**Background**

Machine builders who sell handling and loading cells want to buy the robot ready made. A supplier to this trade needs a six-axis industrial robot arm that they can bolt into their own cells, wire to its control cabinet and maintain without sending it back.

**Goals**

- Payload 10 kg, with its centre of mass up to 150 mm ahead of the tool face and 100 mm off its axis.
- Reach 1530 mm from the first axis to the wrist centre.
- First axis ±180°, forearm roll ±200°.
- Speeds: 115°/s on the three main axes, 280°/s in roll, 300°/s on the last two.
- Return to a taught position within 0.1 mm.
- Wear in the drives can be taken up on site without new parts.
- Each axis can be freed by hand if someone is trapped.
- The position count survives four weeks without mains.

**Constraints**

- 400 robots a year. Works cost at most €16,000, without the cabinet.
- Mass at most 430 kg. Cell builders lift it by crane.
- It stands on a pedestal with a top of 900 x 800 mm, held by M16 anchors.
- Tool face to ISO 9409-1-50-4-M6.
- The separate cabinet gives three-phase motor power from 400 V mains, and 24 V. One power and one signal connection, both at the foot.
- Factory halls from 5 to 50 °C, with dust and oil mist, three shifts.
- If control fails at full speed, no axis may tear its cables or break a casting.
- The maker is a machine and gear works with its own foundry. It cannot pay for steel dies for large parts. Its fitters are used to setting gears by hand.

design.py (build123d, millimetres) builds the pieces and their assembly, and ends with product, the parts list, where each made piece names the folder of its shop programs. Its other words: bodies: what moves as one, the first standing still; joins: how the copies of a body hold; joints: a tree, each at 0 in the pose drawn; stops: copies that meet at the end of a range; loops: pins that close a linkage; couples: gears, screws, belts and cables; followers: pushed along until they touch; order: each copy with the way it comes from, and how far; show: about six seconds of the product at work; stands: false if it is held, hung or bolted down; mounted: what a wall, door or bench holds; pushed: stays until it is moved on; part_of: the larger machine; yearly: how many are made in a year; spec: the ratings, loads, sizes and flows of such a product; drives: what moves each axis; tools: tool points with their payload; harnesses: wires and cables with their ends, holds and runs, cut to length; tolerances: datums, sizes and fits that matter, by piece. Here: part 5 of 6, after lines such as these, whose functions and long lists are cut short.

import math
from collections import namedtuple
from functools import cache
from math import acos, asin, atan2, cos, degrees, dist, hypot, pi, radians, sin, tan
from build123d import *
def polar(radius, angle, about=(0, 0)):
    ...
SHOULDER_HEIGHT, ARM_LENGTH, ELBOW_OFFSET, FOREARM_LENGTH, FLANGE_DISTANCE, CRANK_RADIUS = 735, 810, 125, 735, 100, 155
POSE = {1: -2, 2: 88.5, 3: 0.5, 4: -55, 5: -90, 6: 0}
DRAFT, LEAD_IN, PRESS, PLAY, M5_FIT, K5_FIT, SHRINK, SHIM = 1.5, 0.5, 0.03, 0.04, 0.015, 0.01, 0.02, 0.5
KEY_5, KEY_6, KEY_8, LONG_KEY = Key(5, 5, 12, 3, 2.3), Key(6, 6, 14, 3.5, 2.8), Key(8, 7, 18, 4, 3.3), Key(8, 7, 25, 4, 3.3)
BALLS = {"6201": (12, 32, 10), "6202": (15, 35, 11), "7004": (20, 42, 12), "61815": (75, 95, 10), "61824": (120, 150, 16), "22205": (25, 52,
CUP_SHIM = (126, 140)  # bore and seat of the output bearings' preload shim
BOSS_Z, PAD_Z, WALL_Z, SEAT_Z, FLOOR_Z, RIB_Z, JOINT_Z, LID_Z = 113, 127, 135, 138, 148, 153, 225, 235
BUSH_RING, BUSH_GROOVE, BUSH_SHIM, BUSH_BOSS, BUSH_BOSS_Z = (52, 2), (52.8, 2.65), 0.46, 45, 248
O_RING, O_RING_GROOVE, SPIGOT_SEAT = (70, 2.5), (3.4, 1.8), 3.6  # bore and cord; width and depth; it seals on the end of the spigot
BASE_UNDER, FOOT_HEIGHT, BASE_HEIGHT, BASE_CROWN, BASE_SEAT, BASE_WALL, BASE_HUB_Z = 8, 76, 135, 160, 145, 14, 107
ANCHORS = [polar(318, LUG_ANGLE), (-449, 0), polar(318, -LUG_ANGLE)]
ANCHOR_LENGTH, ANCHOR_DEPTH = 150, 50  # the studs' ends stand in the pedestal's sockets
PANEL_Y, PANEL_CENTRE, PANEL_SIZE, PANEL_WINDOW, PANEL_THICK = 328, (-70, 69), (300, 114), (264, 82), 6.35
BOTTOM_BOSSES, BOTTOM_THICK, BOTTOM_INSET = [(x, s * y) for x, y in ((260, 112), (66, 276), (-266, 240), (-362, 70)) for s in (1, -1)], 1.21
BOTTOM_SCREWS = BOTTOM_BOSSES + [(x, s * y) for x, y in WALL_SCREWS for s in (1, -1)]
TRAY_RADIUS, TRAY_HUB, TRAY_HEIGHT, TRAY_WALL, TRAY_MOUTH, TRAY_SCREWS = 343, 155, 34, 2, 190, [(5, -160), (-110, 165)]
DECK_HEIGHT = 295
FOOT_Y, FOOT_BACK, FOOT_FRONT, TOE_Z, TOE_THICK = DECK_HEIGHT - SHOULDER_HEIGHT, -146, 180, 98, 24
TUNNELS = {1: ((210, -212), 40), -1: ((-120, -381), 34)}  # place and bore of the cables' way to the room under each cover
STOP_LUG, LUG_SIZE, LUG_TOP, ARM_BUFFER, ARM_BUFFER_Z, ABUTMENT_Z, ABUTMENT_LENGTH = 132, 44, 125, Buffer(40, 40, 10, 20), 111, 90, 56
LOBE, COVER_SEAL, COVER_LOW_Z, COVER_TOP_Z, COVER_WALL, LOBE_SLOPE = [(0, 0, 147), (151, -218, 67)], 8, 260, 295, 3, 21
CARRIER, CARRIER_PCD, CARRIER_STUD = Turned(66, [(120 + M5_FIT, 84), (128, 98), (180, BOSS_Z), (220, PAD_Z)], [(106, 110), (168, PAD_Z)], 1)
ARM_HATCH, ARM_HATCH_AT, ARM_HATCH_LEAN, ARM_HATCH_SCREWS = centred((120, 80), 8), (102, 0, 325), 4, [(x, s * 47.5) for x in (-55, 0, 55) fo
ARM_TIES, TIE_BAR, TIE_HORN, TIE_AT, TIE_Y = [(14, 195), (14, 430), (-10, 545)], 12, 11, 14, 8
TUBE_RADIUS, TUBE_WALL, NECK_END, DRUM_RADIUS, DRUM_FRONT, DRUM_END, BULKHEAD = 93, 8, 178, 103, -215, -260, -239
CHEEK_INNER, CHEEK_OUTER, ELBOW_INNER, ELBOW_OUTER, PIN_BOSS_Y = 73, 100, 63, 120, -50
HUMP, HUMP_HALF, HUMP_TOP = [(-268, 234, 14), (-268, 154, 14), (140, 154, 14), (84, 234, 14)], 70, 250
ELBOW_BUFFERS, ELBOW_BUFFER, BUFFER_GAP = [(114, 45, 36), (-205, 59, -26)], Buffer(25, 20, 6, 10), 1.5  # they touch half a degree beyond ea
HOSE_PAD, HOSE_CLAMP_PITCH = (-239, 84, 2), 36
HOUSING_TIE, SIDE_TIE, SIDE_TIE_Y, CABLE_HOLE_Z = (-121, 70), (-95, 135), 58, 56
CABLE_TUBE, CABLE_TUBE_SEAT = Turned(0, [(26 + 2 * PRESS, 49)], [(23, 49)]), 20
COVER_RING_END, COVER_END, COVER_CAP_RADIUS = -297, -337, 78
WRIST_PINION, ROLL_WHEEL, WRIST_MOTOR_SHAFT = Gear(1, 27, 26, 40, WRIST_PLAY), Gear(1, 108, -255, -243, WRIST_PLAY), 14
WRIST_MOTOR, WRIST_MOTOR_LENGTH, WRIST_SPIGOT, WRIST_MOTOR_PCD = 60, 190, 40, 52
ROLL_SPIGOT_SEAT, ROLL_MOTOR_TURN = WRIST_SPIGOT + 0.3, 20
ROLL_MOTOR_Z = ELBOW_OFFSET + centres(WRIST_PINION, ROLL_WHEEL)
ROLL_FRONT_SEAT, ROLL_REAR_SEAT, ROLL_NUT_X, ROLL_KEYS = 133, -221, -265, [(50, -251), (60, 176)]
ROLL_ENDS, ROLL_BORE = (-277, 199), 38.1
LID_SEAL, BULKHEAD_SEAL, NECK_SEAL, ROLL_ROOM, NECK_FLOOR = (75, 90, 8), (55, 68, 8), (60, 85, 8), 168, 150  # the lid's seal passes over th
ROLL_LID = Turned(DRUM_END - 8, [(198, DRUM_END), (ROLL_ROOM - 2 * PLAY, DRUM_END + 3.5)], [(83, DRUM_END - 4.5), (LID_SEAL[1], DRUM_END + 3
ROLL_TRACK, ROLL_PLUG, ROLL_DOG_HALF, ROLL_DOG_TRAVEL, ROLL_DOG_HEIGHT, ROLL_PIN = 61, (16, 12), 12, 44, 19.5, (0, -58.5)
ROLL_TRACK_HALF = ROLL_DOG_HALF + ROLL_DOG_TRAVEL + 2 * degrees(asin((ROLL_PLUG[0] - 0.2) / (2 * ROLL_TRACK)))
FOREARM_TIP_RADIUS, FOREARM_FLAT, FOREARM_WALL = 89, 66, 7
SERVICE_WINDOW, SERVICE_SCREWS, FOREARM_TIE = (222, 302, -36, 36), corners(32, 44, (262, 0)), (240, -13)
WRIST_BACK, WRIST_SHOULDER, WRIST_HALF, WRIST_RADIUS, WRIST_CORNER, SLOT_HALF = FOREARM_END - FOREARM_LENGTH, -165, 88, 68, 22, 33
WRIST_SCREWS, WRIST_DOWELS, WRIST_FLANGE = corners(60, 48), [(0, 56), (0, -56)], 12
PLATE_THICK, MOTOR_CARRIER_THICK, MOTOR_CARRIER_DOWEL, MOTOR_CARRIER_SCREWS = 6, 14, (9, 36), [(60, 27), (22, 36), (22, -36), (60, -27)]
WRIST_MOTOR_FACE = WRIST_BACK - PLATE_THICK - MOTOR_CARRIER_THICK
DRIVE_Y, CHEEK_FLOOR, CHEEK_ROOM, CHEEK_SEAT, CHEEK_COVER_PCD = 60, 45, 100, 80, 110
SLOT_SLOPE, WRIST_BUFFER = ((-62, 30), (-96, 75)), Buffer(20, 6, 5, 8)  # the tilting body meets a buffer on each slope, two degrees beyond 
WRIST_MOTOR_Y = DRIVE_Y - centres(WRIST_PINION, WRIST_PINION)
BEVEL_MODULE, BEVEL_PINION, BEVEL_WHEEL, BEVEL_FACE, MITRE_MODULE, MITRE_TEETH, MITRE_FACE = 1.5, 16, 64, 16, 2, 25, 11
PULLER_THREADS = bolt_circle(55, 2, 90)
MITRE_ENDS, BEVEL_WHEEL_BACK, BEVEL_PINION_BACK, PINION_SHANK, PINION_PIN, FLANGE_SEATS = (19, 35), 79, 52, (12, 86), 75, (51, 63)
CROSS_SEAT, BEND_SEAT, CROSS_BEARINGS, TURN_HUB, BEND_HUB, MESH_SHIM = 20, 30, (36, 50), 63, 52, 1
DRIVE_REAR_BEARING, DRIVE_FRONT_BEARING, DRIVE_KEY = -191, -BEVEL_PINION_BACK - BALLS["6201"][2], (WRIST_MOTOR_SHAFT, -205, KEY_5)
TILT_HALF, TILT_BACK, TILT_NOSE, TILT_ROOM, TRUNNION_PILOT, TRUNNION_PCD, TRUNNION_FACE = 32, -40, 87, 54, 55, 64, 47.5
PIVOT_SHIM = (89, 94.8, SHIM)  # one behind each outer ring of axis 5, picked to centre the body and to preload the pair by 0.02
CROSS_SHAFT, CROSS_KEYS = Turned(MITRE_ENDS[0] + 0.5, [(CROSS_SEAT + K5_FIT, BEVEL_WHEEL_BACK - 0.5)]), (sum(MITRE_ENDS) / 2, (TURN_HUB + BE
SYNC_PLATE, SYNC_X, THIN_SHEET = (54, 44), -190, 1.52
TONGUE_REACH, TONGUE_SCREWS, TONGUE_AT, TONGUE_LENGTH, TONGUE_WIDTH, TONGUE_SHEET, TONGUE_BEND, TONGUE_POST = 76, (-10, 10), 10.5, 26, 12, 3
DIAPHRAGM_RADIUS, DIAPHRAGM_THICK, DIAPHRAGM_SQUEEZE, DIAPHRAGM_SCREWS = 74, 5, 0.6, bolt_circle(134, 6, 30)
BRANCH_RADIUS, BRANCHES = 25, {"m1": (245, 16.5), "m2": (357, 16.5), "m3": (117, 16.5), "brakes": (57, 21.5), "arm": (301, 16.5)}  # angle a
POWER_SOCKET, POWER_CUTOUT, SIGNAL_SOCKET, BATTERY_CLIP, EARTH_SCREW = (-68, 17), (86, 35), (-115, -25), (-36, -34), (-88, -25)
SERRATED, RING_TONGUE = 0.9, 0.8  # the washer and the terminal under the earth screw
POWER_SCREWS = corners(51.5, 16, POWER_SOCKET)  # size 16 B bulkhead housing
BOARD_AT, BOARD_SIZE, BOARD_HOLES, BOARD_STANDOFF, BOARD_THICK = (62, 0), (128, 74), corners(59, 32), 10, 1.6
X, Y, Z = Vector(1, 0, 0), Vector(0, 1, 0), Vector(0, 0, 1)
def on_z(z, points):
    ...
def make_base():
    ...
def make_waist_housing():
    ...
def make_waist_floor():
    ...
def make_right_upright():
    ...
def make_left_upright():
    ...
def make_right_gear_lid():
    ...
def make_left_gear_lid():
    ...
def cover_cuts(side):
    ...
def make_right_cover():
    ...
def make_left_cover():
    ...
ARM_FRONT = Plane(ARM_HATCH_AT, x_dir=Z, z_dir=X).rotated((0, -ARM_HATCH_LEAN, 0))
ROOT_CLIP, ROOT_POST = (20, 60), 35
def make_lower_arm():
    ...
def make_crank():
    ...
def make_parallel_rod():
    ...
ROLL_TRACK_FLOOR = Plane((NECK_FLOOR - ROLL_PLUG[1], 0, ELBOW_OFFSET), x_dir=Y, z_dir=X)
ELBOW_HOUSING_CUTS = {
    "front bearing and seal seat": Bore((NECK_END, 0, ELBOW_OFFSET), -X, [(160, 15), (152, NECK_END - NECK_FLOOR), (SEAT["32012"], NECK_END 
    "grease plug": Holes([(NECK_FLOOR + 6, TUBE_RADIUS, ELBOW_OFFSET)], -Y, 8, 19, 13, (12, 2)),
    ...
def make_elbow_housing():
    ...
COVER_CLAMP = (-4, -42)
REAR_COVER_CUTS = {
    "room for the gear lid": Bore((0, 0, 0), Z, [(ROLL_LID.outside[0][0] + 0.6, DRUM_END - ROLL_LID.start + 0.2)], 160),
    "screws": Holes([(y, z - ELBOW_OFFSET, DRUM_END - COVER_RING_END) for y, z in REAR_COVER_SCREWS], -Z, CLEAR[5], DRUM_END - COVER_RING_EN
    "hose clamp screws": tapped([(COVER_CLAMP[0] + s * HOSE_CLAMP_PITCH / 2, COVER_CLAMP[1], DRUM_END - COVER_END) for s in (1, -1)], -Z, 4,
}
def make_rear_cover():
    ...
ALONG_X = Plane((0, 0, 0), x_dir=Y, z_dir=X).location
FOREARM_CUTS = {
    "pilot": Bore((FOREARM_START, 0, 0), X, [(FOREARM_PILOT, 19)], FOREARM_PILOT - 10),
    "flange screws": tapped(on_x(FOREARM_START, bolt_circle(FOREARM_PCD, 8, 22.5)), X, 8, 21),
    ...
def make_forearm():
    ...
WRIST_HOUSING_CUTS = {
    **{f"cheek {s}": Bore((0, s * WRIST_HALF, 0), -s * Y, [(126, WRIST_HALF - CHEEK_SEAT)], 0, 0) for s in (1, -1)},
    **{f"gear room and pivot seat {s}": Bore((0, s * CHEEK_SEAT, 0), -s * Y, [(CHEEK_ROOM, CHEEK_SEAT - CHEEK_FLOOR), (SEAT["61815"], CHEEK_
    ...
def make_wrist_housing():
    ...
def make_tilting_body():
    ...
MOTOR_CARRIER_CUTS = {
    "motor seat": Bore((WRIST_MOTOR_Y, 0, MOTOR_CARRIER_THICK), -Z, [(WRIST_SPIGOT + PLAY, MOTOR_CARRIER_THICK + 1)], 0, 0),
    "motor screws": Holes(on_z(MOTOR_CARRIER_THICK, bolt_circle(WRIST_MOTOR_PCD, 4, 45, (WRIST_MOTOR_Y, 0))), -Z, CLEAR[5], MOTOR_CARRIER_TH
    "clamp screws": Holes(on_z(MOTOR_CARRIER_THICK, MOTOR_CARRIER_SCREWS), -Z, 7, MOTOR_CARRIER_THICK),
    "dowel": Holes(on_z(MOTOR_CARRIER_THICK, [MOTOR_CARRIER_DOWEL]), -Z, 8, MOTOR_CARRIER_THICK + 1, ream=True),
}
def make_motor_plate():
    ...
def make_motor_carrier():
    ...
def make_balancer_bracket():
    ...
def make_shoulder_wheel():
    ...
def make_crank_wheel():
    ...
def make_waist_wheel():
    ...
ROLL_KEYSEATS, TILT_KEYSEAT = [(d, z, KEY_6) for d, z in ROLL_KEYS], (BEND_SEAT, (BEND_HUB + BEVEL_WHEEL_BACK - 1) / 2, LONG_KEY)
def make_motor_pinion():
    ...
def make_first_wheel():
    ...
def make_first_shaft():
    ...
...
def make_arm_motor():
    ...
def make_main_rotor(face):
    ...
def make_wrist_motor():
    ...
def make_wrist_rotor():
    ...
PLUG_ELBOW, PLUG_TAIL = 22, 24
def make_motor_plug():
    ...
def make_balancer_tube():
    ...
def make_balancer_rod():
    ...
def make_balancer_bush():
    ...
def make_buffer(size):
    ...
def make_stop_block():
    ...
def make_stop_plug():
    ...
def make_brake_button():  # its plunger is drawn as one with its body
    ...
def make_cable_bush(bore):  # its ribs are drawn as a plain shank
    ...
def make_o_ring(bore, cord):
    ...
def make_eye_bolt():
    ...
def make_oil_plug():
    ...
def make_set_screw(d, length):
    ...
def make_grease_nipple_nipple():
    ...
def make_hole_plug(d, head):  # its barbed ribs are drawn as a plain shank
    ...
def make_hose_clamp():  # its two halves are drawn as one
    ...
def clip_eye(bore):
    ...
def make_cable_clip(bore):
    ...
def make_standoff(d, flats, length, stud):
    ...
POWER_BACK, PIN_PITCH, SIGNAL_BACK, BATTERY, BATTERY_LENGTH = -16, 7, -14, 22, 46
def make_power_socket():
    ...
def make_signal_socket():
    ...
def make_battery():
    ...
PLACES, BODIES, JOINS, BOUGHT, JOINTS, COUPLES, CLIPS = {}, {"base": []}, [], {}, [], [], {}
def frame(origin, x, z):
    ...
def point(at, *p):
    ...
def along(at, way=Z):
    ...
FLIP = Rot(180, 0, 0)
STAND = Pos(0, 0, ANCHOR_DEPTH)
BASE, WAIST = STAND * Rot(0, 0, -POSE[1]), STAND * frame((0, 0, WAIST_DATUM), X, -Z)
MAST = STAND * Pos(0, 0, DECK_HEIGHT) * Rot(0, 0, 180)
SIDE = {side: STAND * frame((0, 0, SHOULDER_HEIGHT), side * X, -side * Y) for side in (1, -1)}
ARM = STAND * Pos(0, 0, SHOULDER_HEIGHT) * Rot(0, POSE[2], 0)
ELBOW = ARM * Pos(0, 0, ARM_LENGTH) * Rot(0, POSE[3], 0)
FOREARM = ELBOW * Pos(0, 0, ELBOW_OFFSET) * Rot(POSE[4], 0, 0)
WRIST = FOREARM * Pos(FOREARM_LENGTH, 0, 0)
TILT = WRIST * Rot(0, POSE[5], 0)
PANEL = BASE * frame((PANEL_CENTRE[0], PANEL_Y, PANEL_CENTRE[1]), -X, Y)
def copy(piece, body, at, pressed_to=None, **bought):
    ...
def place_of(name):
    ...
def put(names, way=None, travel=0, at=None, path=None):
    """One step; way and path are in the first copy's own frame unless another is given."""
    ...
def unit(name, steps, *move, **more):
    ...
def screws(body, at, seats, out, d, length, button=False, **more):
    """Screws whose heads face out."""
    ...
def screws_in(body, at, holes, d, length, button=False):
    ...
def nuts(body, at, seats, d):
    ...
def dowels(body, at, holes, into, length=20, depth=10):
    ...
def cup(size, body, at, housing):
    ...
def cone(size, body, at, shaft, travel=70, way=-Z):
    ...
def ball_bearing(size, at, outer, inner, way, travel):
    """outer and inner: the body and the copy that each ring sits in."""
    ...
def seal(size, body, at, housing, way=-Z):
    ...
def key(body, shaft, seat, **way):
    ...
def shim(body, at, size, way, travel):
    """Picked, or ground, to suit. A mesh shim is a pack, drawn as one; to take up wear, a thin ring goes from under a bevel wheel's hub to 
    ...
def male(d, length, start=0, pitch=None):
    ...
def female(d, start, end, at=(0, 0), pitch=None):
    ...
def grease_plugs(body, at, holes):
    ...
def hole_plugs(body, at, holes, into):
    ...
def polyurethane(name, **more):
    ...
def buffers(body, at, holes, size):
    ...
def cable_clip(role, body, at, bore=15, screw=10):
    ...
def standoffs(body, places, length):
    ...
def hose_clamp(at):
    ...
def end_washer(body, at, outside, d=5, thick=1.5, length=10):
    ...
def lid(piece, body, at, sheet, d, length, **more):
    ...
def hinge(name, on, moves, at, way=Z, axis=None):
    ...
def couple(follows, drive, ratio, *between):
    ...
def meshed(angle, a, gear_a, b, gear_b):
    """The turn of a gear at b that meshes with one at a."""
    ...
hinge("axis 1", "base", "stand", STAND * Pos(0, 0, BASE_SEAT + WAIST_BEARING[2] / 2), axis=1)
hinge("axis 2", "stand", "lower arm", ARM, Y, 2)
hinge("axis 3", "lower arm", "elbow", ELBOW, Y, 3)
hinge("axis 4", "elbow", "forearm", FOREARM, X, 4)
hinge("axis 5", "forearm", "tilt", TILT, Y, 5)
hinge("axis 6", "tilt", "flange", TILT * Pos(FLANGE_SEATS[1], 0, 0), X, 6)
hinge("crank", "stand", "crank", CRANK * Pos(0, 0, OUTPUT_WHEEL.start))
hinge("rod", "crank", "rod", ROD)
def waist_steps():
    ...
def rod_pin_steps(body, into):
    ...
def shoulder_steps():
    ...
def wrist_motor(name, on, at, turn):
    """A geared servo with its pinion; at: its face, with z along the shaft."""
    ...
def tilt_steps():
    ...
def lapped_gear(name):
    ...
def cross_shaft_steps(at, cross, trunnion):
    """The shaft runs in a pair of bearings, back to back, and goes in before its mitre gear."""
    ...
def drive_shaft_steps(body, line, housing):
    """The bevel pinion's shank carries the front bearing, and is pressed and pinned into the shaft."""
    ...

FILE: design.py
def wrist_steps():
    housing = copy("Wrist housing", "forearm", WRIST)
    steps = put(housing)
    for s in (1, -1):
        steps += buffers("forearm", WRIST, WRIST_HOUSING_CUTS[f"buffer {s}"], WRIST_BUFFER)
    steps += unit("tilting body", tilt_steps(), X, 130, WRIST)
    cross_turn = 180 / MITRE_TEETH - POSE[6]
    cross = TILT * frame((0, 0, 0), X, Y) * Rot(0, 0, cross_turn)
    hinge("cross shaft", "tilt", "cross shaft", cross * Pos(0, 0, TRUNNION_FACE))
    hinge("turn wheel", "forearm", "turn wheel", cross * Pos(0, 0, CROSS_KEYS[1]))
    couple("cross shaft", "axis 6", -1, "Mitre gear-2", "Mitre gear-1")
    motors = put(copy("Motor plate", "forearm", WRIST * ALONG_X * Pos(0, 0, WRIST_BACK - PLATE_THICK)), -Z, 30)
    for s, name, body, drive, bore in ((1, "turn", "cross shaft", "turn wheel", CROSS_SEAT), (-1, "bend", "tilt", "axis 5", BEND_SEAT)):
        at, fixed = TILT * frame((0, 0, 0), X, s * Y), WRIST * frame((0, 0, 0), X, s * Y)
        trunnion = copy("Hollow trunnion" if s > 0 else "Bend trunnion", "tilt", at)
        shoulder = fixed * Pos(0, 0, CHEEK_FLOOR - BALLS["61815"][2])
        steps += shim("forearm", shoulder, PIVOT_SHIM, Z, 60)
        pivot = put(trunnion) + ball_bearing("61815", shoulder * Pos(0, 0, SHIM), ("forearm", housing), ("tilt", trunnion), -Z, 20)
        pivot += cross_shaft_steps(at, cross, trunnion) if s > 0 else shim(body, at * Pos(0, 0, BEND_HUB - MESH_SHIM), (bore, 42, MESH_SHIM), Z, 30) + key(body, trunnion, TILT_KEYSEAT)
        steps += unit(name + " trunnion", pivot, Z, 80, at) + screws_in("tilt", at, TRUNNION_CUTS["screws"], 4, 20)
        if s < 0:
            steps += dowels("tilt", at, BEND_DOWELS, trunnion, depth=22.5)
        hub = (cross if s > 0 else at) * Pos(0, 0, DRIVE_Y)
        wheel_turn = s * POSE[5] + cross_turn * (s > 0)
        turn = 90 - s * 90 + (180 + (wheel_turn - 180) * BEVEL_WHEEL) / BEVEL_PINION
        line, driven = WRIST * ALONG_X * Pos(s * DRIVE_Y, 0) * Rot(0, 0, turn), name + " shaft"
        hinge(driven, "forearm", driven, line * Pos(0, 0, DRIVE_FRONT_BEARING))
        pinion, gear, cartridge = drive_shaft_steps(driven, line, housing)
        entry = lapped_gear(f"bevel wheel, module {BEVEL_MODULE}, {BEVEL_WHEEL} teeth, bore {bore}, with two puller threads M6")
        entry["threads"] = [female(6, BEVEL_WHEEL_BACK - DRIVE_Y, BEVEL_WHEEL_BACK - DRIVE_Y - 9, at) for at in PULLER_THREADS]
        wheel = copy("Turn bevel wheel", drive, hub, **entry) if s > 0 else copy("Bend bevel wheel", body, hub, trunnion, **entry)
        steps += cartridge + put(wheel, Z, 40) + end_washer(body, hub * Pos(0, 0, BEVEL_WHEEL_BACK - DRIVE_Y), bore + 6)
        steps += put(copy("Cheek cover", "forearm", fixed), Z, 15) + screws_in("forearm", fixed, CHEEK_COVER_CUTS["screws"], 4, 12, True)
        plane = WRIST * ALONG_X * Pos(0, 0, WRIST_MOTOR_FACE)
        face, carrier = plane * Pos(s * WRIST_MOTOR_Y, 0), plane * Rot(0, 0, 90 - 90 * s)
        motor = wrist_motor(name + " rotor", "forearm", face, meshed(turn, (s * DRIVE_Y, 0), WRIST_PINION, (s * WRIST_MOTOR_Y, 0), WRIST_PINION))
        motor += put(copy("Motor carrier", "forearm", carrier), Z, 45) + screws_in("forearm", carrier, MOTOR_CARRIER_CUTS["motor screws"], 5, 20)
        motors += unit(name + " motor", motor, -Z, 45, face) + screws("forearm", carrier, on_z(0, MOTOR_CARRIER_SCREWS), -Z, 6, 30)
        couple(driven, drive, (1 if s > 0 else -1) * BEVEL_WHEEL / BEVEL_PINION, pinion, wheel)
        couple(name + " rotor", driven, -1, BODIES[name + " rotor"][-1], gear)
    back = TILT * ALONG_X * Pos(0, 0, TILT_BACK)
    steps += put(copy("Tilt cap", "tilt", back, "Tilting body-1"), -Z, 15) + grease_plugs("tilt", back, CAP_THREAD)
    steps += grease_plugs("forearm", WRIST, WRIST_HOUSING_CUTS["grease plug"]) + screws_in("forearm", WRIST, WRIST_HOUSING_CUTS["vent screw"], 4, 6, True)
    steps += dowels("forearm", WRIST, WRIST_HOUSING_CUTS["dowels"], housing) + lid("Sync plate", "forearm", WRIST * Pos(SYNC_X, 0, -FOREARM_FLAT) * FLIP, WRIST_SYNC_PLATE, 3, 6)
    return steps + dowels("forearm", WRIST, WRIST_HOUSING_CUTS["carriers' dowels"], housing, 28) + motors


def ring_nut(d, body, at, height):
    return put(copy(f"Ring nut M{d}", body, at, bought=f"self-locking slotted ring nut M{d}x1.5", material="steel C45", finish="blackened steel", threads=[female(d, 0, height, pitch=1.5)]), Z, 30)


def snap_cap(piece, at, housing):
    name = copy(piece, "elbow", at)
    JOINS.append([name, housing, "snap"])
    return put(name, Z, 18)


def upper_arm_steps():
    housing, roll, fixed = copy("Elbow housing", "elbow", ELBOW), FOREARM * ALONG_X, ELBOW * Pos(0, 0, ELBOW_OFFSET) * ALONG_X
    shaft, forearm = copy("Roll shaft", "forearm", roll), copy("Forearm", "forearm", FOREARM)
    front, rear = fixed * Pos(0, 0, ROLL_FRONT_SEAT), fixed * Pos(0, 0, ROLL_REAR_SEAT) * FLIP
    steps = put(housing) + seal(NECK_SEAL, "elbow", front * Pos(0, 0, -10), housing, Z) + seal(BULKHEAD_SEAL, "elbow", rear * Pos(0, 0, -9), housing, Z)
    track = ELBOW * ROLL_TRACK_FLOOR.location
    hinge("roll dog", "elbow", "roll dog", track * Pos(0, 0, ROLL_PLUG[1] / 2))
    JOINTS[-1]["range"] = [-ROLL_DOG_TRAVEL, ROLL_DOG_TRAVEL]
    steps += put([copy("Stop plug", "elbow", track * Pos(polar(ROLL_TRACK, 90 + s * ROLL_TRACK_HALF)), housing, **polyurethane("plug %g x %g" % ROLL_PLUG)) for s in (-1, 1)], Z, 45)
    steps += put(copy("Roll dog", "roll dog", track), Z, 45) + grease_plugs("elbow", ELBOW, ELBOW_HOUSING_CUTS["grease plug"])
    steps += cup("32012", "elbow", front, housing) + cup("32010", "elbow", rear, housing) + seal((130, 160, 12), "elbow", fixed * Pos(0, 0, NECK_END - 3) * FLIP, housing)
    for s in (1, -1):
        at = ELBOW * frame((0, 0, 0), X, s * Y)
        steps += seal((40, 62, 7), "elbow", at * Pos(0, 0, ELBOW_INNER + 1), housing, Z) + cup("32008", "elbow", at * Pos(0, 0, 74), housing) + hole_plugs("elbow", ELBOW, ELBOW_HOUSING_CUTS[f"accessory holes {s}"], housing)
    steps += put(copy("Cable tube", "elbow", ELBOW * frame((BULKHEAD + CABLE_TUBE_SEAT, 0, CABLE_HOLE_Z), Y, -X), housing), Z, 45)
    spindle = put(shaft) + put(copy("Liner bush", "forearm", roll * Pos(0, 0, ROLL_ENDS[0]) * FLIP, shaft), Z, 15) + put(copy("Roll liner", "forearm", roll, "Liner bush-1"), Z, 480)
    spindle += put(copy("Liner bush", "forearm", roll * Pos(0, 0, ROLL_ENDS[1]), shaft), Z, 15)
    JOINS.append(["Liner bush-2", "Roll liner-1", "press"])
    spindle += key("forearm", shaft, ROLL_KEYSEATS[1]) + put(copy("Roll flange", "forearm", roll, shaft), -Z, 480) + put(forearm, X, 30)
    spindle += screws_in("forearm", FOREARM, FOREARM_CUTS["accessory screws"], 4, 6, True)
    spindle += screws_in("forearm", roll, ROLL_FLANGE_CUTS["forearm screws"], 8, 30) + dowels("forearm", roll, ROLL_FLANGE_CUTS["stop pin"], "Roll flange-1", depth=13) + cone("32012", "forearm", front, shaft, 440)
    steps += buffers("elbow", ELBOW, ELBOW_HOUSING_CUTS["buffers"], ELBOW_BUFFER) + unit("forearm", spindle, Z, 460, roll) + cone("32010", "forearm", rear, shaft, 60, Z) + key("forearm", shaft, ROLL_KEYSEATS[0])
    face = ELBOW * frame((DRUM_FRONT, 0, ROLL_MOTOR_Z), Y, -X) * Rot(0, 0, -ROLL_MOTOR_TURN)
    motor = wrist_motor("roll rotor", "elbow", face, ROLL_MOTOR_TURN - meshed(POSE[4], (0, ELBOW_OFFSET), ROLL_WHEEL, (0, ROLL_MOTOR_Z), WRIST_PINION))
    steps += unit("roll motor", motor, at=ELBOW, path=[(48, 0, 0), (0, 0, 100)]) + put(copy("Roll wheel", "forearm", roll, shaft), -Z, 45)
    steps += ring_nut(50, "forearm", roll * Pos(0, 0, ROLL_NUT_X) * FLIP, 11) + screws_in("elbow", ELBOW, ELBOW_HOUSING_CUTS["motor screws"], 5, 30)
    cover = copy("Roll gear lid", "elbow", fixed)
    closed = put(cover) + seal(LID_SEAL, "elbow", fixed * Pos(0, 0, ROLL_LID.inside[0][1]), cover, Z) + grease_plugs("elbow", fixed, ROLL_LID_CUTS["grease and vent plugs"])
    steps += unit("roll gear lid", closed, -Z, 40, fixed) + screws_in("elbow", fixed, ROLL_LID_CUTS["screws"], 4, 16, True)
    couple("roll rotor", "axis 4", ROLL_WHEEL.teeth / WRIST_PINION.teeth, BODIES["roll rotor"][-1], "Roll wheel-1")
    posts = fixed * Pos(0, 0, ROLL_LID.start) * FLIP
    bracket = posts * Pos(0, 0, TONGUE_POST)
    steps += standoffs("elbow", [posts * Pos(TONGUE_REACH, y) for y in TONGUE_SCREWS], TONGUE_POST) + put(copy("Cable bracket", "elbow", bracket), Z, 30)
    steps += screws("elbow", bracket, [(TONGUE_REACH, y, TONGUE_SHEET) for y in TONGUE_SCREWS], Z, 5, 12, True)
    steps += unit("wrist", wrist_steps(), X, 230, WRIST)
    for y, z in WRIST_SCREWS:
        steps += screws("forearm", WRIST, [(WRIST_BACK + WRIST_FLANGE, y, z)], X, 8, 25, path=[(25.5, 0, 0), (0, y / 2, z / 2)])
    steps = unit("upper arm", steps, Z, 130, ELBOW)
    for s in (1, -1):
        at = ARM * frame((0, 0, ARM_LENGTH), X, s * Y)
        stub = copy("Elbow stub", "lower arm", at)
        steps += put(stub, Z, 85) + screws("lower arm", at, [(0, 0, 93)], Z, 12, 70) + cone("32008", "lower arm", at * Pos(0, 0, 74), stub, 50, Z) + ring_nut(40, "lower arm", at * Pos(0, 0, 93), 9)
        steps += snap_cap("Elbow cap", at * Pos(0, 0, ELBOW_OUTER), housing)
    steps += rod_pin_steps("elbow", housing) + snap_cap("Pin cap", ELBOW * frame((-CRANK_RADIUS, 1 - CHEEK_OUTER, 0), X, -Y), housing)
    return steps + hole_plugs("elbow", ELBOW, ELBOW_HOUSING_CUTS["driver's way to the rod pin"], housing)


BOARD = PANEL * Pos(*BOARD_AT, -BOARD_STANDOFF) * FLIP
POWER, SIGNAL = PANEL * Pos(*POWER_SOCKET, PANEL_THICK), PANEL * Pos(*SIGNAL_SOCKET, PANEL_THICK)


def panel_steps():
    steps = put(copy("Connector plate", "base", PANEL))
    steps += put(copy("Power socket", "base", POWER, bought="heavy-duty bulkhead connector size 16 B, 40 pins, 500 V, 10 A", material="aluminium A380", finish="grey paint", grams=220), Z, 25) + screws("base", PANEL, on_z(PANEL_THICK + 4, POWER_SCREWS), Z, 4, 10)
    steps += put(copy("Signal socket", "base", SIGNAL, bought="round bayonet panel connector, shell 10, 6 pins, 60 V, 4 A", material="brass C360", finish="nickel", threads=[male(16, 10, pitch=1.5)]), Z, 20)
    steps += put(copy("Socket nut", "base", PANEL * Pos(*SIGNAL_SOCKET) * FLIP, bought="hex lock nut M16x1.5, 19 across flats, 2.8 high", material="brass C360", finish="nickel", threads=[female(16, 0, 2.8, pitch=1.5)]), Z, 15)
    steps += put(copy("Serrated washer", "base", PANEL * Pos(*EARTH_SCREW) * FLIP, bought="serrated lock washer DIN 6798 A 5.3", material="spring steel", finish="zinc steel"), Z, 10)
    steps += screws("base", PANEL, on_z(-SERRATED - RING_TONGUE, [EARTH_SCREW]), -Z, 5, 8, True)
    clip = PANEL * frame((*BATTERY_CLIP, 0), Y, -Z)
    steps += cable_clip("battery", "base", clip, BATTERY, 8)
    battery = copy("Battery", "base", clip * frame(clip_eye(BATTERY), X, Y), bought="NiMH battery 3.6 V 800 mAh, low self-discharge, with leads", material="PVC", finish="green plastic", grams=40)
    JOINS.append([battery, CLIPS["battery"][0], "clamp"])
    entry = dict(bought="hexagon standoff M3 x 10", material="brass C360", finish="nickel", threads=[female(3, 0, BOARD_STANDOFF)])
    steps += put(battery, Z, 40) + put([copy("Standoff M3x10", "base", PANEL * Pos(x, y) * FLIP, **entry) for x, y in BOARD_POSTS], Z, 10) + screws("base", PANEL, on_z(PANEL_THICK, BOARD_POSTS), Z, 3, 10, True)
    steps += put(copy("Measuring board", "base", BOARD), Z, 20) + screws("base", BOARD, on_z(BOARD_THICK, BOARD_HOLES), Z, 3, 6, True)
    return unit("connector plate", steps, Z, 60, PANEL) + screws("base", PANEL, on_z(PANEL_THICK, PANEL_HOLES), Z, 5, 16, True)


def cover_steps():
    steps = []
    for side, hand in ((1, "Right"), (-1, "Left")):
        cover, edge = copy(f"{hand} cover", "stand", SIDE[side]), copy("Cover seal", "stand", SIDE[1] * Pos(0, 0, JOINT_Z if side > 0 else -JOINT_Z - COVER_SEAL))
        JOINS.append([edge, f"{hand} upright-1", "glue"])
        steps += put(edge, Z, 70, SIDE[side]) + put(cover, Z, 70)
        seats = cover_cuts(side)["screws"].mouths
        steps += put([copy("Washer M6", "stand", SIDE[side] * Pos(seat), bought="ISO7089 M6", finish=ORANGE) for seat in seats], Z, 15) + screws("stand", SIDE[side], [(x, y, z + 1.6) for x, y, z in seats], Z, 6, 16)
    rear = ELBOW * frame((DRUM_END, 0, ELBOW_OFFSET), -Y, -X)
    steps += put(copy("Rear cover", "elbow", rear), Z, 90) + screws_in("elbow", rear, REAR_COVER_CUTS["screws"], 5, 40)
    steps += hose_clamp(rear * Pos(*COVER_CLAMP, DRUM_END - COVER_END)) + hose_clamp(ELBOW * frame(HOSE_PAD, Z, -X))
    steps += lid("Hatch lid", "elbow", ELBOW * Pos(0, 0, HUMP_TOP), HATCH_LID, 5, 12) + lid("Arm lid", "lower arm", ARM * ARM_FRONT.location, ARM_LID, 5, 12) + lid("Service lid", "forearm", FOREARM * Pos(0, 0, FOREARM_FLAT), SERVICE_LID, 4, 8)
    way_in = [(0, 0, 48), (-450, 0, 0)]  # from the front, under the arm's motors
    steps += put(copy("Cable diaphragm", "stand", MAST), path=way_in) + lid("Diaphragm ring", "stand", MAST * Pos(0, 0, DIAPHRAGM_THICK - DIAPHRAGM_SQUEEZE), DIAPHRAGM_RING, 4, 16, path=way_in)
    under = BASE * Pos(0, 0, BASE_UNDER - BOTTOM_THICK)
    floor = put(copy("Bottom plate", "base", under)) + put(copy("Cable tray", "base", under * Pos(0, 0, BOTTOM_THICK)), Z, 20)
    floor += screws("base", under, on_z(0, TRAY_SCREWS), -Z, 5, 10, True) + nuts("base", under, on_z(BOTTOM_THICK + TRAY_WALL, TRAY_SCREWS), 5)
    return steps + unit("bottom plate", floor, -Z, 40, BASE) + screws("base", under, on_z(0, BOTTOM_SCREWS), -Z, 5, 12, True)


def anchor_steps():
    studs = [copy("Anchor stud", "base", BASE * Pos(x, y, ANCHOR_LENGTH - ANCHOR_DEPTH), bought=f"ROD M16x{ANCHOR_LENGTH}", hosted=True) for x, y in ANCHORS]
    steps = put(studs, -Z, ANCHOR_LENGTH)
    for x, y in ANCHORS:
        steps += put(copy("Washer M16", "base", BASE * Pos(x, y, FOOT_HEIGHT), bought="ISO7089 M16"), Z, 30) + put(copy("Nut M16", "base", BASE * Pos(x, y, FOOT_HEIGHT + 3), bought="ISO4032 M16"), Z, 30)
    return steps


ORANGE = "#dc6428 paint"
ORDER = waist_steps() + shoulder_steps() + upper_arm_steps() + panel_steps() + cover_steps() + anchor_steps()


# ======== Wiring. The controller stands in a cabinet of its own; all ends at the two sockets in the base.
# Rails: 3 x 400 V from each of the cabinet's six servo drives (axes 1 to 3: 4.2 A, 10 A peak; wrist: 0.8 A, 2.5 A peak);
#   24 V, 3 A for the brakes from its brake contactor; 24 V, 1.3 A for the release buttons, from ahead of that contactor or from
#   a battery on the socket's pins; 24 V, 0.05 A for the measuring board; 5 V, 0.18 A from the board's step-down converter;
#   3.6 V from the battery, which keeps the turns counted without mains.
# Each motor: U, V, W and PE from the power socket; its brake's pair from the brake board; its resolver and thermistor by four
#   twisted pairs in an earthed screen to the measuring board, which reports over RS-485 through the signal socket.
# The cabinet's two-channel stop chain opens the motor contactors and the brake supply, and the springs apply the brakes.
LINK_NETS, RESOLVER_PLUGS = ["+24V", "GND", "A", "B", "GND"], {"J3": (1, 2, 3), "J4": (4, 5, 6)}
MOTORS = {1: "Waist motor-1", 2: "Arm motor-2", 3: "Arm motor-1", 4: "Wrist motor-1", 5: "Wrist motor-3", 6: "Wrist motor-2"}
MAIN_AXES, WRIST_AXES = RESOLVER_PLUGS.values()
BRAKE_NETS = ["FEED", "RELEASE", *(f"BRAKE{axis}" for axis in MOTORS), "RETURN", None, *["RETURN"] * len(MOTORS)]
# The two harnesses part behind the arm's lid; motor power, brakes and signals have a plug pair each, and its place across the arm
ARM_PAIRS = {"wrist power": ("Mini-Fit 2x6", -20), "wrist brakes": ("Micro-Fit 2x3", 5), "wrist signals": ("DF11 2x14", 32)}
WHEN_WIRED = {"after": "@connector plate"}


def resolver_nets(axis):
    """The six thermistors lie in series."""
    return ["EXC+", "EXC-", f"SIN{axis}", "REF", f"COS{axis}", "REF", f"PTC{axis - 1}", f"PTC{axis}" if axis < 6 else "GND", "SCREEN"]


def main_motor_end(axis):
    plug = next(a for a, b, _ in JOINS if b == MOTORS[axis])
    return {"on": MOTORS[axis], "drawn": plug, "by": "M23 17", "at": point(place_of(plug), PLUG_TAIL, 0, PLUG_ELBOW), "out": along(place_of(plug), X), "keyed": f"insert turned to position {axis}"}


def wrist_motor_end(axis, by, y):
    at = place_of(MOTORS[axis])
    return {"on": MOTORS[axis], "by": by, "at": point(at, 0, y, -WRIST_MOTOR_LENGTH), "out": along(at, -Z), "row": along(at, X), "keyed": f"coding pin {axis}"}


def pair_ends(way, mate):
    return {name: {"by": by, "body": "lower arm", "at": point(ARM, 45, y, ARM_HATCH_AT[2]), "out": along(ARM, way), "row": along(ARM, Y), "mates": f"{mate}.{name}", **WHEN_WIRED} for name, (by, y) in ARM_PAIRS.items()}


def power_wires(axis, start, end):
    """start and end: a plug and its first pin."""
    size, amps = ("1 mm2", 4.2) if axis in MAIN_AXES else ("0.5 mm2", 0.8)
    cores = [(f"U{axis}", "black", amps), (f"V{axis}", "brown", amps), (f"W{axis}", "grey", amps), ("PE", "green-yellow", 0)]
    return [[net, *(f"{plug}.{pin + k}" for plug, pin in (start, end)), f"{size} flex 600 V {colour}", current] for k, (net, colour, current) in enumerate(cores)]


def brake_wires(axis, start, end):
    """On the brake board's plug, each return lies opposite its feed."""
    size, amps = ("0.5 mm2", 0.65) if axis in MAIN_AXES else ("0.25 mm2", 0.35)
    pins = lambda k: (f"{plug}.{pin + k * (len(BRAKE_NETS) // 2 if plug == 'brakes' else 1)}" for plug, pin in (start, end))
    return [[net, *pins(k), f"{size} flex 600 V {colour}", amps] for k, (net, colour) in enumerate(((f"BRAKE{axis}", "red"), ("RETURN", "blue")))]


def resolver_cable(axis, start, end):
    colours = "white", "brown", "green", "yellow", "grey", "pink", "blue", "red", "screen"
    cores = [[net, str(start[1] + k), str(end[1] + k), colour, 0.02] for k, (net, colour) in enumerate(zip(resolver_nets(axis), colours))]
    return {"kind": "4x2x0.08 screened robot cable", "from": start[0], "to": end[0], "cores": cores}


def in_plug(plug, axis, pins):
    """Where an axis begins in a plug that three axes share."""
    return plug, 1 + pins * ((axis - 1) % 3)


def clipped(name):
    at = place_of(CLIPS[name][0])
    return {"by": CLIPS[name][0], "at": point(at, *clip_eye(CLIPS[name][1])), "along": along(at, Y)}


def tied(to, at, way, *p):
    return {"tie": to, "at": point(at, *p), "along": along(at, way)}


def led(at, *points):
    return [point(at, *p) for p in points]


ARM_HOLDS = [tied("Lower arm-1", ARM, Z, x + 14, TIE_Y, z + TIE_AT) | WHEN_WIRED for x, z in ARM_TIES]
HARNESSES = [
    {
        "name": "Stand",
        **WHEN_WIRED,
        "ends": {
            "power": {"on": "Power socket-1", "by": "ferrule", "at": point(POWER, 0, 0, POWER_BACK), "out": along(POWER, -Z), "row": along(POWER, X),
                      "pins": {str(k + 1): point(POWER, PIN_PITCH * (k // 4 - 4.5), PIN_PITCH * (k % 4 - 1.5), POWER_BACK) for k in (*range(24), 28, 29, 30)}},
            **{plug: {"board": "Measuring board-1", "ref": plug} for plug in RESOLVER_PLUGS},
            "brakes": {"board": "Brake board-1", "ref": "J1"},
            **{f"m{axis}": main_motor_end(axis) for axis in MAIN_AXES},
            **pair_ends(-Z, "Upper arm"),
        },
        "holds": {
            **{name: clipped(name) for name in ("base", "drum", "loop", "deck", "lid", "root")},
            **{name: tied("Cable mast-1", STAND, Z, -2, 0, z) for name, z in (("hub", 115), ("waist", DECK_HEIGHT - 75))},
            **{f"{name} gland": {"by": "Cable diaphragm-1", "at": point(STAND, *polar(BRANCH_RADIUS, angle), DECK_HEIGHT + DIAPHRAGM_THICK / 2), "along": along(STAND)} for name, (angle, _) in BRANCHES.items()},
            **{f"{hand} tunnel": {"at": point(SIDE[side], *TUNNELS[side][0], RIB_Z + 10), "along": along(SIDE[side], Z)} for side, hand in ((1, "right"), (-1, "left"))},
            "arm": ARM_HOLDS[0],
        },

        "runs": [
            # Service loops: the connector plate can be drawn out and laid down with its wires on
            {"via": ["power", 437, *led(BASE, (0, 265, 86), (62, 240, 78), (62, 195, 68), (-10, 190, 55), (-135, 242, 31)), "base"], "cover": "ties", "dressed": True},
            *([plug, 400, *led(BASE, (x, 240, 80), (x + 50, 200, 78), (x + 80, 255, 45), (-140, 262, 25)), "base"] for plug, x in (("J3", -150), ("J4", -130))),
            {"via": ["base", 720, "drum", 215, *led(STAND, (50, -35, 40), (16, -26, 62)), "hub", 106, "waist"], "cover": "sleeve"},
            {"via": ["waist", 83, "m1 gland", 195, *led(STAND, (-20, -40, 340), (-55, -95, 358)), "loop", 265, "m1"], "cover": "conduit 12"},
            {"via": ["waist", 84, "m2 gland", 250, *led(STAND, (60, 10, 345), (150, 49, 325)), "m2"], "cover": "conduit 12"},
            {"via": ["waist", 83, "m3 gland", 205, *led(STAND, (-35, 28, 350), (-85, 45, 360)), "m3"], "cover": "conduit 12"},
            {"via": ["waist", 83, "brakes gland", 240, *led(STAND, (30, 35, 342)), *led(SIDE[-1], (*TUNNELS[-1][0], TOE_Z)), "left tunnel"], "cover": "conduit 16"},
            {"via": ["left tunnel", 195, *led(SIDE[-1], (-105, -378, JOINT_Z)), "brakes"], "cover": "sleeve"},
            {"via": ["waist", 85, "arm gland", 155, *led(STAND, (50, -25, 340)), "deck"], "cover": "sleeve"},
            {"via": ["deck", 350, *led(STAND, (205, -40, 335), (226, -55, 430)), *led(SIDE[1], (*TUNNELS[1][0], WALL_Z)), "right tunnel"], "cover": "conduit 20"},
            {"via": ["right tunnel", 210, *led(SIDE[1], (180, -183, 272)), "lid", 495, *led(SIDE[1], (55, -65, 277), (0, 0, 235), (0, 0, 100), (0, 0, 30)), "root", 170, *led(ARM, (3, -20, 160)), "arm"], "cover": "sleeve"},
            *({"via": ["arm", 120, name], "cover": "sleeve"} for name in ARM_PAIRS),
        ],
        "wires": [
            *([net, f"power.{pin}", f"brakes.{BRAKE_NETS.index(net) + 1}", f"0.75 mm2 flex 600 V {colour}", amps] for pin, (net, colour, amps) in enumerate((("FEED", "red", 3), ("RELEASE", "orange", 1.3), ("RETURN", "blue", 3)), 29)),
            *(wire for axis in MAIN_AXES for wire in power_wires(axis, ("power", 4 * axis - 3), (f"m{axis}", 1)) + brake_wires(axis, ("brakes", axis + 2), (f"m{axis}", 5))),
            *(wire for axis in WRIST_AXES for wire in power_wires(axis, ("power", 4 * axis - 3), in_plug("wrist power", axis, 4)) + brake_wires(axis, ("brakes", axis + 2), in_plug("wrist brakes", axis, 2))),
        ],
        "cables": [
            *(resolver_cable(axis, in_plug("J3", axis, 9), (f"m{axis}", 9)) for axis in MAIN_AXES),
            *(resolver_cable(axis, in_plug("J4", axis, 9), in_plug("wrist signals", axis, 9)) for axis in WRIST_AXES),
        ],
    },
    {
        "name": "Upper arm",
        "after": "@wrist",
        "ends": {
            **pair_ends(Z, "Stand"),
            **{f"m{axis}": wrist_motor_end(axis, "Mini-Fit 2x4", 13) for axis in WRIST_AXES},  # two empty cavities part the brake from the phases
            **{f"r{axis}": wrist_motor_end(axis, "Micro-Fit 2x5", -13) for axis in WRIST_AXES},
        },
        "holds": {
            "middle": ARM_HOLDS[1],
            "head": ARM_HOLDS[2],
            "housing": tied("Elbow housing-1", ELBOW, X, HOUSING_TIE[0] - TIE_AT, TIE_Y, HOUSING_TIE[1] + 14),
            "side": tied("Elbow housing-1", ELBOW, X, SIDE_TIE[0] + TIE_AT, SIDE_TIE_Y, SIDE_TIE[1] + 11.5),
            "spindle": tied("Cable bracket-1", place_of("Cable bracket-1"), Z, TONGUE_AT - 6.5, 0, -TONGUE_LENGTH / 2),
            "forearm": tied("Forearm-1", FOREARM, X, FOREARM_TIE[0] - TIE_AT, TIE_Y, 0),
        },
        "runs": [
            *({"via": [name, 125, "middle"], "cover": "sleeve"} for name in ARM_PAIRS),
            {"via": ["middle", 125, "head", 460, *led(ELBOW, (-8, 8, 0), (-60, 8, 70)), "housing"], "cover": "sleeve"},
            {"via": ["housing", 185, *led(ELBOW, (-172, 45, 92)), "side", 225, *led(ELBOW, (0, 55, 170), (45, 28, 180)), "m4"], "cover": "sleeve"},
            ["side", 235, *led(ELBOW, (0, 55, 180), (45, 28, 205)), "r4"],
            {"via": ["housing", 280, *led(ELBOW, (DRUM_FRONT, 0, CABLE_HOLE_Z), (DRUM_END, 0, CABLE_HOLE_Z), (-318, 2, 92)), "spindle"], "cover": "sleeve"},
            ["spindle", 540, *led(FOREARM, (0, 0, 0)), "forearm"],  # uncovered, so that each wire twists by itself
            *(["forearm", length, end] for end, length in (("m5", 90), ("r5", 90), ("m6", 85), ("r6", 80))),
        ],
        "wires": [wire for axis in WRIST_AXES for wire in power_wires(axis, in_plug("wrist power", axis, 4), (f"m{axis}", 1)) + brake_wires(axis, in_plug("wrist brakes", axis, 2), (f"m{axis}", 7))],
        "cables": [resolver_cable(axis, in_plug("wrist signals", axis, 9), (f"r{axis}", 1)) for axis in WRIST_AXES],
    },
    {
        "name": "Serial link",
        "after": "Measuring board-1",
        "ends": {"socket": {"on": "Signal socket-1", "by": "solder", "at": point(SIGNAL, 0, 0, SIGNAL_BACK), "out": along(SIGNAL, -Z), "row": along(SIGNAL, Y), "pitch": 2.5}, "J1": {"board": "Measuring board-1", "ref": "J1"}},
        "runs": [["socket", 195, "J1"]],
        "cables": [{"kind": "5x0.25 screened cable", "from": "socket", "to": "J1", "cores": [[net, str(k), str(k), colour, 0.15] for k, (net, colour) in enumerate(zip(LINK_NETS, ("brown", "blue", "white", "black", "grey")), 1)]}],
    },
    {
        "name": "Battery lead",
        "after": "Measuring board-1",
        "ends": {"cell": {"on": "Battery-1", "by": "lead", "at": point(place_of("Battery-1"), 0, 0, BATTERY_LENGTH / 2), "out": along(place_of("Battery-1"))}, "J2": {"board": "Measuring board-1", "ref": "J2"}},
        "runs": [["cell", 85, "J2"]],
        "wires": [["CELL", "cell.1", "J2.1", "AWG26 red", 0.02], ["GND", "cell.2", "J2.2", "AWG26 black", 0.02]],
    },
    {
        "name": "Earth bond",
        "after": "Measuring board-1",
        "ends": {
            "socket": {"on": "Power socket-1", "by": "ferrule", "at": point(POWER, 4.5 * PIN_PITCH, -1.5 * PIN_PITCH, POWER_BACK), "out": along(POWER, -Z)},
            "stud": {"on": "Connector plate-1", "by": "ring M5", "at": point(PANEL, *EARTH_SCREW, -SERRATED), "out": along(PANEL, X), "row": along(PANEL, -Z)},
        },
        "runs": [["socket", 70, "stud"]],
        "wires": [["PE", "socket.1", "stud.1", "1.5 mm2 green-yellow"]],
    },
]


def placed(name, piece):
    return [at * piece for at in PLACES[name]]


if __name__ == "__main__":
    assembly = Compound(children=[
        *placed("Waist housing", make_waist_housing()),  # Waist housing
        *placed("Waist floor", make_waist_floor()),  # Waist floor
        *placed("Base", make_base()),  # Base
        *placed("Waist wheel", make_waist_wheel()),  # Waist wheel
        *placed("Eccentric bush", make_eccentric_bush()),  # Eccentric bush
        *placed("Button screw M3x10", make_button_screw(3, 10)),  # Button screw M3x10
        *placed("Bearing 32005 cup", make_taper_ring("32005", False)),  # Bearing 32005 cup
        *placed("Dowel 8x20", make_dowel(8, 20)),  # Dowel 8x20
        *placed("First shaft", make_first_shaft()),  # First shaft
        *placed("First wheel", make_first_wheel()),  # First wheel
        *placed("Key 8x7x18", make_key(KEY_8)),  # Key 8x7x18
        *placed("Bearing 32005 cone", make_taper_ring("32005", True)),  # Bearing 32005 cone
        *placed("Second shaft", make_second_shaft()),  # Second shaft
        *placed("Second wheel", make_second_wheel()),  # Second wheel
        *placed("Bush O-ring", make_o_ring(*BUSH_RING)),  # Bush O-ring
        *placed("Bush shim", make_bush_shim()),  # Bush shim
        *placed("Grease way plug", make_set_screw(5, 6)),  # Grease way plug
        *placed("Grease nipple", make_grease_nipple_nipple()),  # Grease nipple
        *placed("Screw M8x35", make_screw(8, 35)),  # Screw M8x35
        *placed("Oil plug", make_oil_plug()),  # Oil plug
        *placed("Screw M8x25", make_screw(8, 25)),  # Screw M8x25
        *placed("Shaft seal 160x190x15", make_shaft_seal(160, 190, 15)),  # Shaft seal 160x190x15
        *placed("Shaft seal 100x120x12", make_shaft_seal(100, 120, 12)),  # Shaft seal 100x120x12
        *placed("Waist bearing outer ring", make_waist_ring(False)),  # Waist bearing outer ring
        *placed("Waist bearing inner ring", make_waist_ring(True)),  # Waist bearing inner ring
        *placed("Screw M8x30", make_screw(8, 30)),  # Screw M8x30
        *placed("Dowel 8x50", make_dowel(8, 50)),  # Dowel 8x50
        *placed("Waist scale", make_waist_scale()),  # Waist scale
        *placed("Button screw M3x8", make_button_screw(3, 8)),  # Button screw M3x8
        *placed("Stop pin", make_stop_pin()),  # Stop pin
        *placed("Stop block", make_stop_block()),  # Stop block
        *placed("Stop dog", make_stop_dog()),  # Stop dog
        *placed("Stop guide", make_stop_guide()),  # Stop guide
        *placed("Button screw M8x25", make_button_screw(8, 25)),  # Button screw M8x25
        *placed("Cable clip 22", make_cable_clip(22)),  # Cable clip 22
        *placed("Screw M5x10", make_screw(5, 10)),  # Screw M5x10
        *placed("Screw M8x80", make_screw(8, 80)),  # Screw M8x80
        *placed("Hex screw M8x12", make_hex_screw()),  # Hex screw M8x12
        *placed("Motor ring", make_motor_ring()),  # Motor ring
        *placed("Waist motor", make_waist_motor()),  # Waist motor
        *placed("Waist motor rotor", make_main_rotor(WAIST_MOTOR_FACE)),  # Waist motor rotor
        *placed("Motor pinion", make_motor_pinion()),  # Motor pinion
        *placed("Screw M8x60", make_screw(8, 60)),  # Screw M8x60
        *placed("Motor cap", make_motor_cap()),  # Motor cap
        *placed("Button screw M6x10", make_button_screw(6, 10)),  # Button screw M6x10
        *placed("Motor plug", make_motor_plug()),  # Motor plug
        *placed("Cable mast", make_cable_mast()),  # Cable mast
        *placed("Cable drum", make_cable_drum()),  # Cable drum
        *placed("Nut M5", make_nut(5, 8, 4.7)),  # Nut M5
        *placed("Screw M5x20", make_screw(5, 20)),  # Screw M5x20
        *placed("Button screw M5x12", make_button_screw(5, 12)),  # Button screw M5x12
        *placed("Screw M5x8", make_screw(5, 8)),  # Screw M5x8
        *placed("Right upright", make_right_upright()),  # Right upright
        *placed("Right gear lid", make_right_gear_lid()),  # Right gear lid
        *placed("Shoulder wheel", make_shoulder_wheel()),  # Shoulder wheel
        *placed("Bearing 32920 cup", make_taper_ring("32920", False)),  # Bearing 32920 cup
        *placed("Bearing 32920 cone", make_taper_ring("32920", True)),  # Bearing 32920 cone
        *placed("Cup shim 126x140", make_cup_shim(*CUP_SHIM)),  # Cup shim 126x140
        *placed("Screw M8x100", make_screw(8, 100)),  # Screw M8x100
        *placed("Nut M8", make_nut(8, 13, 6.8)),  # Nut M8
        *placed("Cable bush 40", make_cable_bush(40)),  # Cable bush 40
        *placed("Lifting eye", make_eye_bolt()),  # Lifting eye
        *placed("Lifting plate", make_lifting_plate()),  # Lifting plate
        *placed("Left upright", make_left_upright()),  # Left upright
        *placed("Left gear lid", make_left_gear_lid()),  # Left gear lid
        *placed("Crank wheel", make_crank_wheel()),  # Crank wheel
        *placed("Cable bush 34", make_cable_bush(34)),  # Cable bush 34
        *placed("Lower arm", make_lower_arm()),  # Lower arm
        *placed("Crank", make_crank()),  # Crank
        *placed("Parallel rod", make_parallel_rod()),  # Parallel rod
        *placed("Bearing carrier", make_bearing_carrier()),  # Bearing carrier
        *placed("Carrier stud", make_stud(8, CARRIER_STUD[0])),  # Carrier stud
        *placed("Crank pilot", make_crank_pilot()),  # Crank pilot
        *placed("Arm motor", make_arm_motor()),  # Arm motor
        *placed("Arm motor rotor", make_main_rotor(PAD_Z)),  # Arm motor rotor
        *placed("Motor O-ring", make_o_ring(*O_RING)),  # Motor O-ring
        *placed("Brake board", make_brake_board()),  # Brake board
        *placed("Brake button", make_brake_button()),  # Brake button
        *placed("Buffer 40x40", make_buffer(ARM_BUFFER)),  # Buffer 40x40
        *placed("Dowel 8x36", make_dowel(8, 36)),  # Dowel 8x36
        *placed("Screw M10x40", make_screw(10, 40)),  # Screw M10x40
        *placed("Screw M10x45", make_screw(10, 45)),  # Screw M10x45
        *placed("Cable clip 15", make_cable_clip(15)),  # Cable clip 15
        *placed("Cable clip 26", make_cable_clip(26)),  # Cable clip 26
        *placed("Cable clip 16", make_cable_clip(16)),  # Cable clip 16
        *placed("Standoff M5x35", make_standoff(5, 8, ROOT_POST, 8)),  # Standoff M5x35
        *placed("Bearing 61824 outer ring", make_ball_ring("61824", False)),  # Bearing 61824 outer ring
        *placed("Bearing 61824 inner ring", make_ball_ring("61824", True)),  # Bearing 61824 inner ring
        *placed("Hole plug 12", make_hole_plug(12, 17)),  # Hole plug 12
        *placed("Button screw M5x6", make_button_screw(5, 6)),  # Button screw M5x6
        *placed("Screw M10x50", make_screw(10, 50)),  # Screw M10x50
        *placed("Balancer tube", make_balancer_tube()),  # Balancer tube
        *placed("Balancer rod", make_balancer_rod()),  # Balancer rod
        *placed("Balancer bracket", make_balancer_bracket()),  # Balancer bracket
        *placed("Balancer bush", make_balancer_bush()),  # Balancer bush
        *placed("Balancer pin", make_balancer_pin()),  # Balancer pin
        *placed("E-clip 12", make_e_clip()),  # E-clip 12
        *placed("Screw M10x180", make_screw(10, 180)),  # Screw M10x180
        *placed("Flange nut M8", make_flange_nut()),  # Flange nut M8
        *placed("Bearing 3205 outer ring", make_ball_ring("3205", False)),  # Bearing 3205 outer ring
        *placed("Bearing 3205 inner ring", make_ball_ring("3205", True)),  # Bearing 3205 inner ring
        *placed("Bearing 22205 outer ring", make_ball_ring("22205", False)),  # Bearing 22205 outer ring
        *placed("Bearing 22205 inner ring", make_ball_ring("22205", True)),  # Bearing 22205 inner ring
        *placed("Circlip 52", make_circlip(55, 4.7, 2)),  # Circlip 52
        *placed("Rod spacer", make_rod_spacer()),  # Rod spacer
        *placed("Pin washer", make_washer(10.5, 30, 2.5)),  # Pin washer
        *placed("Rod pin", make_rod_pin()),  # Rod pin
        *placed("Screw M10x20", make_screw(10, 20)),  # Screw M10x20
        *placed("Elbow housing", make_elbow_housing()),  # Elbow housing
        *placed("Roll shaft", make_roll_shaft()),  # Roll shaft
        *placed("Roll liner", make_roll_liner()),  # Roll liner
        *placed("Liner bush", make_liner_bush()),  # Liner bush
        *placed("Forearm", make_forearm()),  # Forearm
        *placed("Shaft seal 60x85x8", make_shaft_seal(60, 85, 8)),  # Shaft seal 60x85x8
        *placed("Shaft seal 55x68x8", make_shaft_seal(55, 68, 8)),  # Shaft seal 55x68x8
        *placed("Stop plug", make_stop_plug()),  # Stop plug
        *placed("Roll dog", make_roll_dog()),  # Roll dog
        *placed("Grease plug", make_set_screw(8, 8)),  # Grease plug
        *placed("Bearing 32012 cup", make_taper_ring("32012", False)),  # Bearing 32012 cup
        *placed("Bearing 32010 cup", make_taper_ring("32010", False)),  # Bearing 32010 cup
        *placed("Shaft seal 130x160x12", make_shaft_seal(130, 160, 12)),  # Shaft seal 130x160x12
        *placed("Shaft seal 40x62x7", make_shaft_seal(40, 62, 7)),  # Shaft seal 40x62x7
        *placed("Bearing 32008 cup", make_taper_ring("32008", False)),  # Bearing 32008 cup
        *placed("Hole plug 10", make_hole_plug(10, 14)),  # Hole plug 10
        *placed("Cable tube", make_cable_tube()),  # Cable tube
        *placed("Key 6x6x14", make_key(KEY_6)),  # Key 6x6x14
        *placed("Roll flange", make_roll_flange()),  # Roll flange
        *placed("Button screw M4x6", make_button_screw(4, 6)),  # Button screw M4x6
        *placed("Bearing 32012 cone", make_taper_ring("32012", True)),  # Bearing 32012 cone
        *placed("Buffer 25x20", make_buffer(ELBOW_BUFFER)),  # Buffer 25x20
        *placed("Bearing 32010 cone", make_taper_ring("32010", True)),  # Bearing 32010 cone
        *placed("Wrist motor", make_wrist_motor()),  # Wrist motor
        *placed("Wrist motor shaft", make_wrist_rotor()),  # Wrist motor shaft
        *placed("Wrist pinion", make_wrist_pinion()),  # Wrist pinion
        *placed("Screw M5x30", make_screw(5, 30)),  # Screw M5x30
        *placed("Roll wheel", make_roll_wheel()),  # Roll wheel
        *placed("Roll gear lid", make_roll_gear_lid()),  # Roll gear lid
        *placed("Shaft seal 75x90x8", make_shaft_seal(*LID_SEAL)),  # Shaft seal 75x90x8
        *placed("Button screw M4x16", make_button_screw(4, 16)),  # Button screw M4x16
        *placed("Ring nut M50", make_ring_nut(50, 70, 11)),  # Ring nut M50
        *placed("Standoff M5x15", make_standoff(5, 8, TONGUE_POST, 8)),  # Standoff M5x15
        *placed("Cable bracket", make_cable_bracket()),  # Cable bracket
        *placed("Wrist housing", make_wrist_housing()),  # Wrist housing
        *placed("Buffer 20x6", make_buffer(WRIST_BUFFER)),  # Buffer 20x6
        *placed("Tilting body", make_tilting_body()),  # Tilting body
        *placed("Tool flange", make_tool_flange()),  # Tool flange
        *placed("Shaft seal 40x52x7", make_shaft_seal(40, 52, 7)),  # Shaft seal 40x52x7
        *placed("Cone spacer", make_cone_spacer()),  # Cone spacer
        *placed("Shim 20x32x1", make_shim(20, 32, 1)),  # Shim 20x32x1
        *placed("Mitre gear", make_mitre_gear()),  # Mitre gear
        *placed("End washer 8x26", make_washer(8.3, 26, 3)),  # End washer 8x26
        *placed("Screw M8x20", make_screw(8, 20)),  # Screw M8x20
        *placed("Motor plate", make_motor_plate()),  # Motor plate
        *placed("Motor carrier", make_motor_carrier()),  # Motor carrier
        *placed("Shim 89x94.8x0.5", make_shim(*PIVOT_SHIM)),  # Shim 89x94.8x0.5
        *placed("Hollow trunnion", make_hollow_trunnion()),  # Hollow trunnion
        *placed("Bearing 61815 outer ring", make_ball_ring("61815", False)),  # Bearing 61815 outer ring
        *placed("Bearing 61815 inner ring", make_ball_ring("61815", True)),  # Bearing 61815 inner ring
        *placed("Cross shaft", make_cross_shaft()),  # Cross shaft
        *placed("Bearing 7004 outer ring", make_ball_ring("7004", False)),  # Bearing 7004 outer ring
        *placed("Bearing 7004 inner ring", make_ball_ring("7004", True)),  # Bearing 7004 inner ring
        *placed("Shim 20x26x2", make_shim(20, 26, 2)),  # Shim 20x26x2
        *placed("Shim 20x26x1", make_shim(20, 26, 1)),  # Shim 20x26x1
        *placed("End washer 5x26", make_washer(5.3, 26, 1.5)),  # End washer 5x26
        *placed("Button screw M5x10", make_button_screw(5, 10)),  # Button screw M5x10
        *placed("Screw M4x20", make_screw(4, 20)),  # Screw M4x20
        *placed("Drive shaft", make_drive_shaft()),  # Drive shaft
        *placed("Bevel pinion", make_bevel_pinion()),  # Bevel pinion
        *placed("Bearing 6201 outer ring", make_ball_ring("6201", False)),  # Bearing 6201 outer ring
        *placed("Bearing 6201 inner ring", make_ball_ring("6201", True)),  # Bearing 6201 inner ring
        *placed("Dowel 4x18", make_dowel(4, 18)),  # Dowel 4x18
        *placed("Shim 15x21x1", make_shim(15, 21, 1)),  # Shim 15x21x1
        *placed("Bearing 6202 outer ring", make_ball_ring("6202", False)),  # Bearing 6202 outer ring
        *placed("Bearing 6202 inner ring", make_ball_ring("6202", True)),  # Bearing 6202 inner ring
        *placed("Key 5x5x12", make_key(KEY_5)),  # Key 5x5x12
        *placed("Circlip 35", make_circlip(37, 3.4, 1.5)),  # Circlip 35
        *placed("Turn bevel wheel", make_bevel_wheel(CROSS_SEAT, TURN_HUB, KEY_6, (1, -1))),  # Turn bevel wheel
        *placed("Cheek cover", make_cheek_cover()),  # Cheek cover
        *placed("Button screw M4x12", make_button_screw(4, 12)),  # Button screw M4x12
        *placed("Bend trunnion", make_bend_trunnion()),  # Bend trunnion
        *placed("Shim 30x42x1", make_shim(30, 42, 1)),  # Shim 30x42x1
        *placed("Key 8x7x25", make_key(LONG_KEY)),  # Key 8x7x25
        *placed("Dowel 4x20", make_dowel(4, 20)),  # Dowel 4x20
        *placed("Dowel 8x28", make_dowel(8, 28)),  # Dowel 8x28
        *placed("Bend bevel wheel", make_bevel_wheel(BEND_SEAT, BEND_HUB, LONG_KEY, (1,))),  # Bend bevel wheel
        *placed("End washer 5x36", make_washer(5.3, 36, 1.5)),  # End washer 5x36
        *placed("Tilt cap", make_tilt_cap()),  # Tilt cap
        *placed("Sync plate", make_sync_plate()),  # Sync plate
        *placed("Button screw M3x6", make_button_screw(3, 6)),  # Button screw M3x6
        *placed("Screw M6x30", make_screw(6, 30)),  # Screw M6x30
        *placed("Elbow stub", make_elbow_stub()),  # Elbow stub
        *placed("Screw M12x70", make_screw(12, 70)),  # Screw M12x70
        *placed("Bearing 32008 cone", make_taper_ring("32008", True)),  # Bearing 32008 cone
        *placed("Ring nut M40", make_ring_nut(40, 58, 9)),  # Ring nut M40
        *placed("Elbow cap", make_elbow_cap()),  # Elbow cap
        *placed("Pin cap", make_pin_cap()),  # Pin cap
        *placed("Hole plug 20", make_hole_plug(20, 26)),  # Hole plug 20
        *placed("Connector plate", make_connector_plate()),  # Connector plate
        *placed("Power socket", make_power_socket()),  # Power socket
        *placed("Screw M4x10", make_screw(4, 10)),  # Screw M4x10
        *placed("Signal socket", make_signal_socket()),  # Signal socket
        *placed("Socket nut", make_nut(16, 19, 2.8)),  # Socket nut
        *placed("Serrated washer", make_washer(5.3, 10, SERRATED)),  # Serrated washer
        *placed("Button screw M5x8", make_button_screw(5, 8)),  # Button screw M5x8
        *placed("Battery", make_battery()),  # Battery
        *placed("Standoff M3x10", make_standoff(3, 5.5, BOARD_STANDOFF, 0)),  # Standoff M3x10
        *placed("Measuring board", make_measuring_board()),  # Measuring board
        *placed("Button screw M5x16", make_button_screw(5, 16)),  # Button screw M5x16
        *placed("Right cover", make_right_cover()),  # Right cover
        *placed("Cover seal", make_cover_seal()),  # Cover seal
        *placed("Washer M6", make_washer(6.4, 12, 1.6)),  # Washer M6
        *placed("Screw M6x16", make_screw(6, 16)),  # Screw M6x16
        *placed("Left cover", make_left_cover()),  # Left cover
        *placed("Rear cover", make_rear_cover()),  # Rear cover
        *placed("Screw M5x40", make_screw(5, 40)),  # Screw M5x40
        *placed("Hose clamp", make_hose_clamp()),  # Hose clamp
        *placed("Screw M4x30", make_screw(4, 30)),  # Screw M4x30
        *placed("Hatch lid", make_hatch_lid()),  # Hatch lid
        *placed("Arm lid", make_arm_lid()),  # Arm lid
        *placed("Service lid", make_service_lid()),  # Service lid
        *placed("Button screw M4x8", make_button_screw(4, 8)),  # Button screw M4x8
        *placed("Bottom plate", make_bottom_plate()),  # Bottom plate
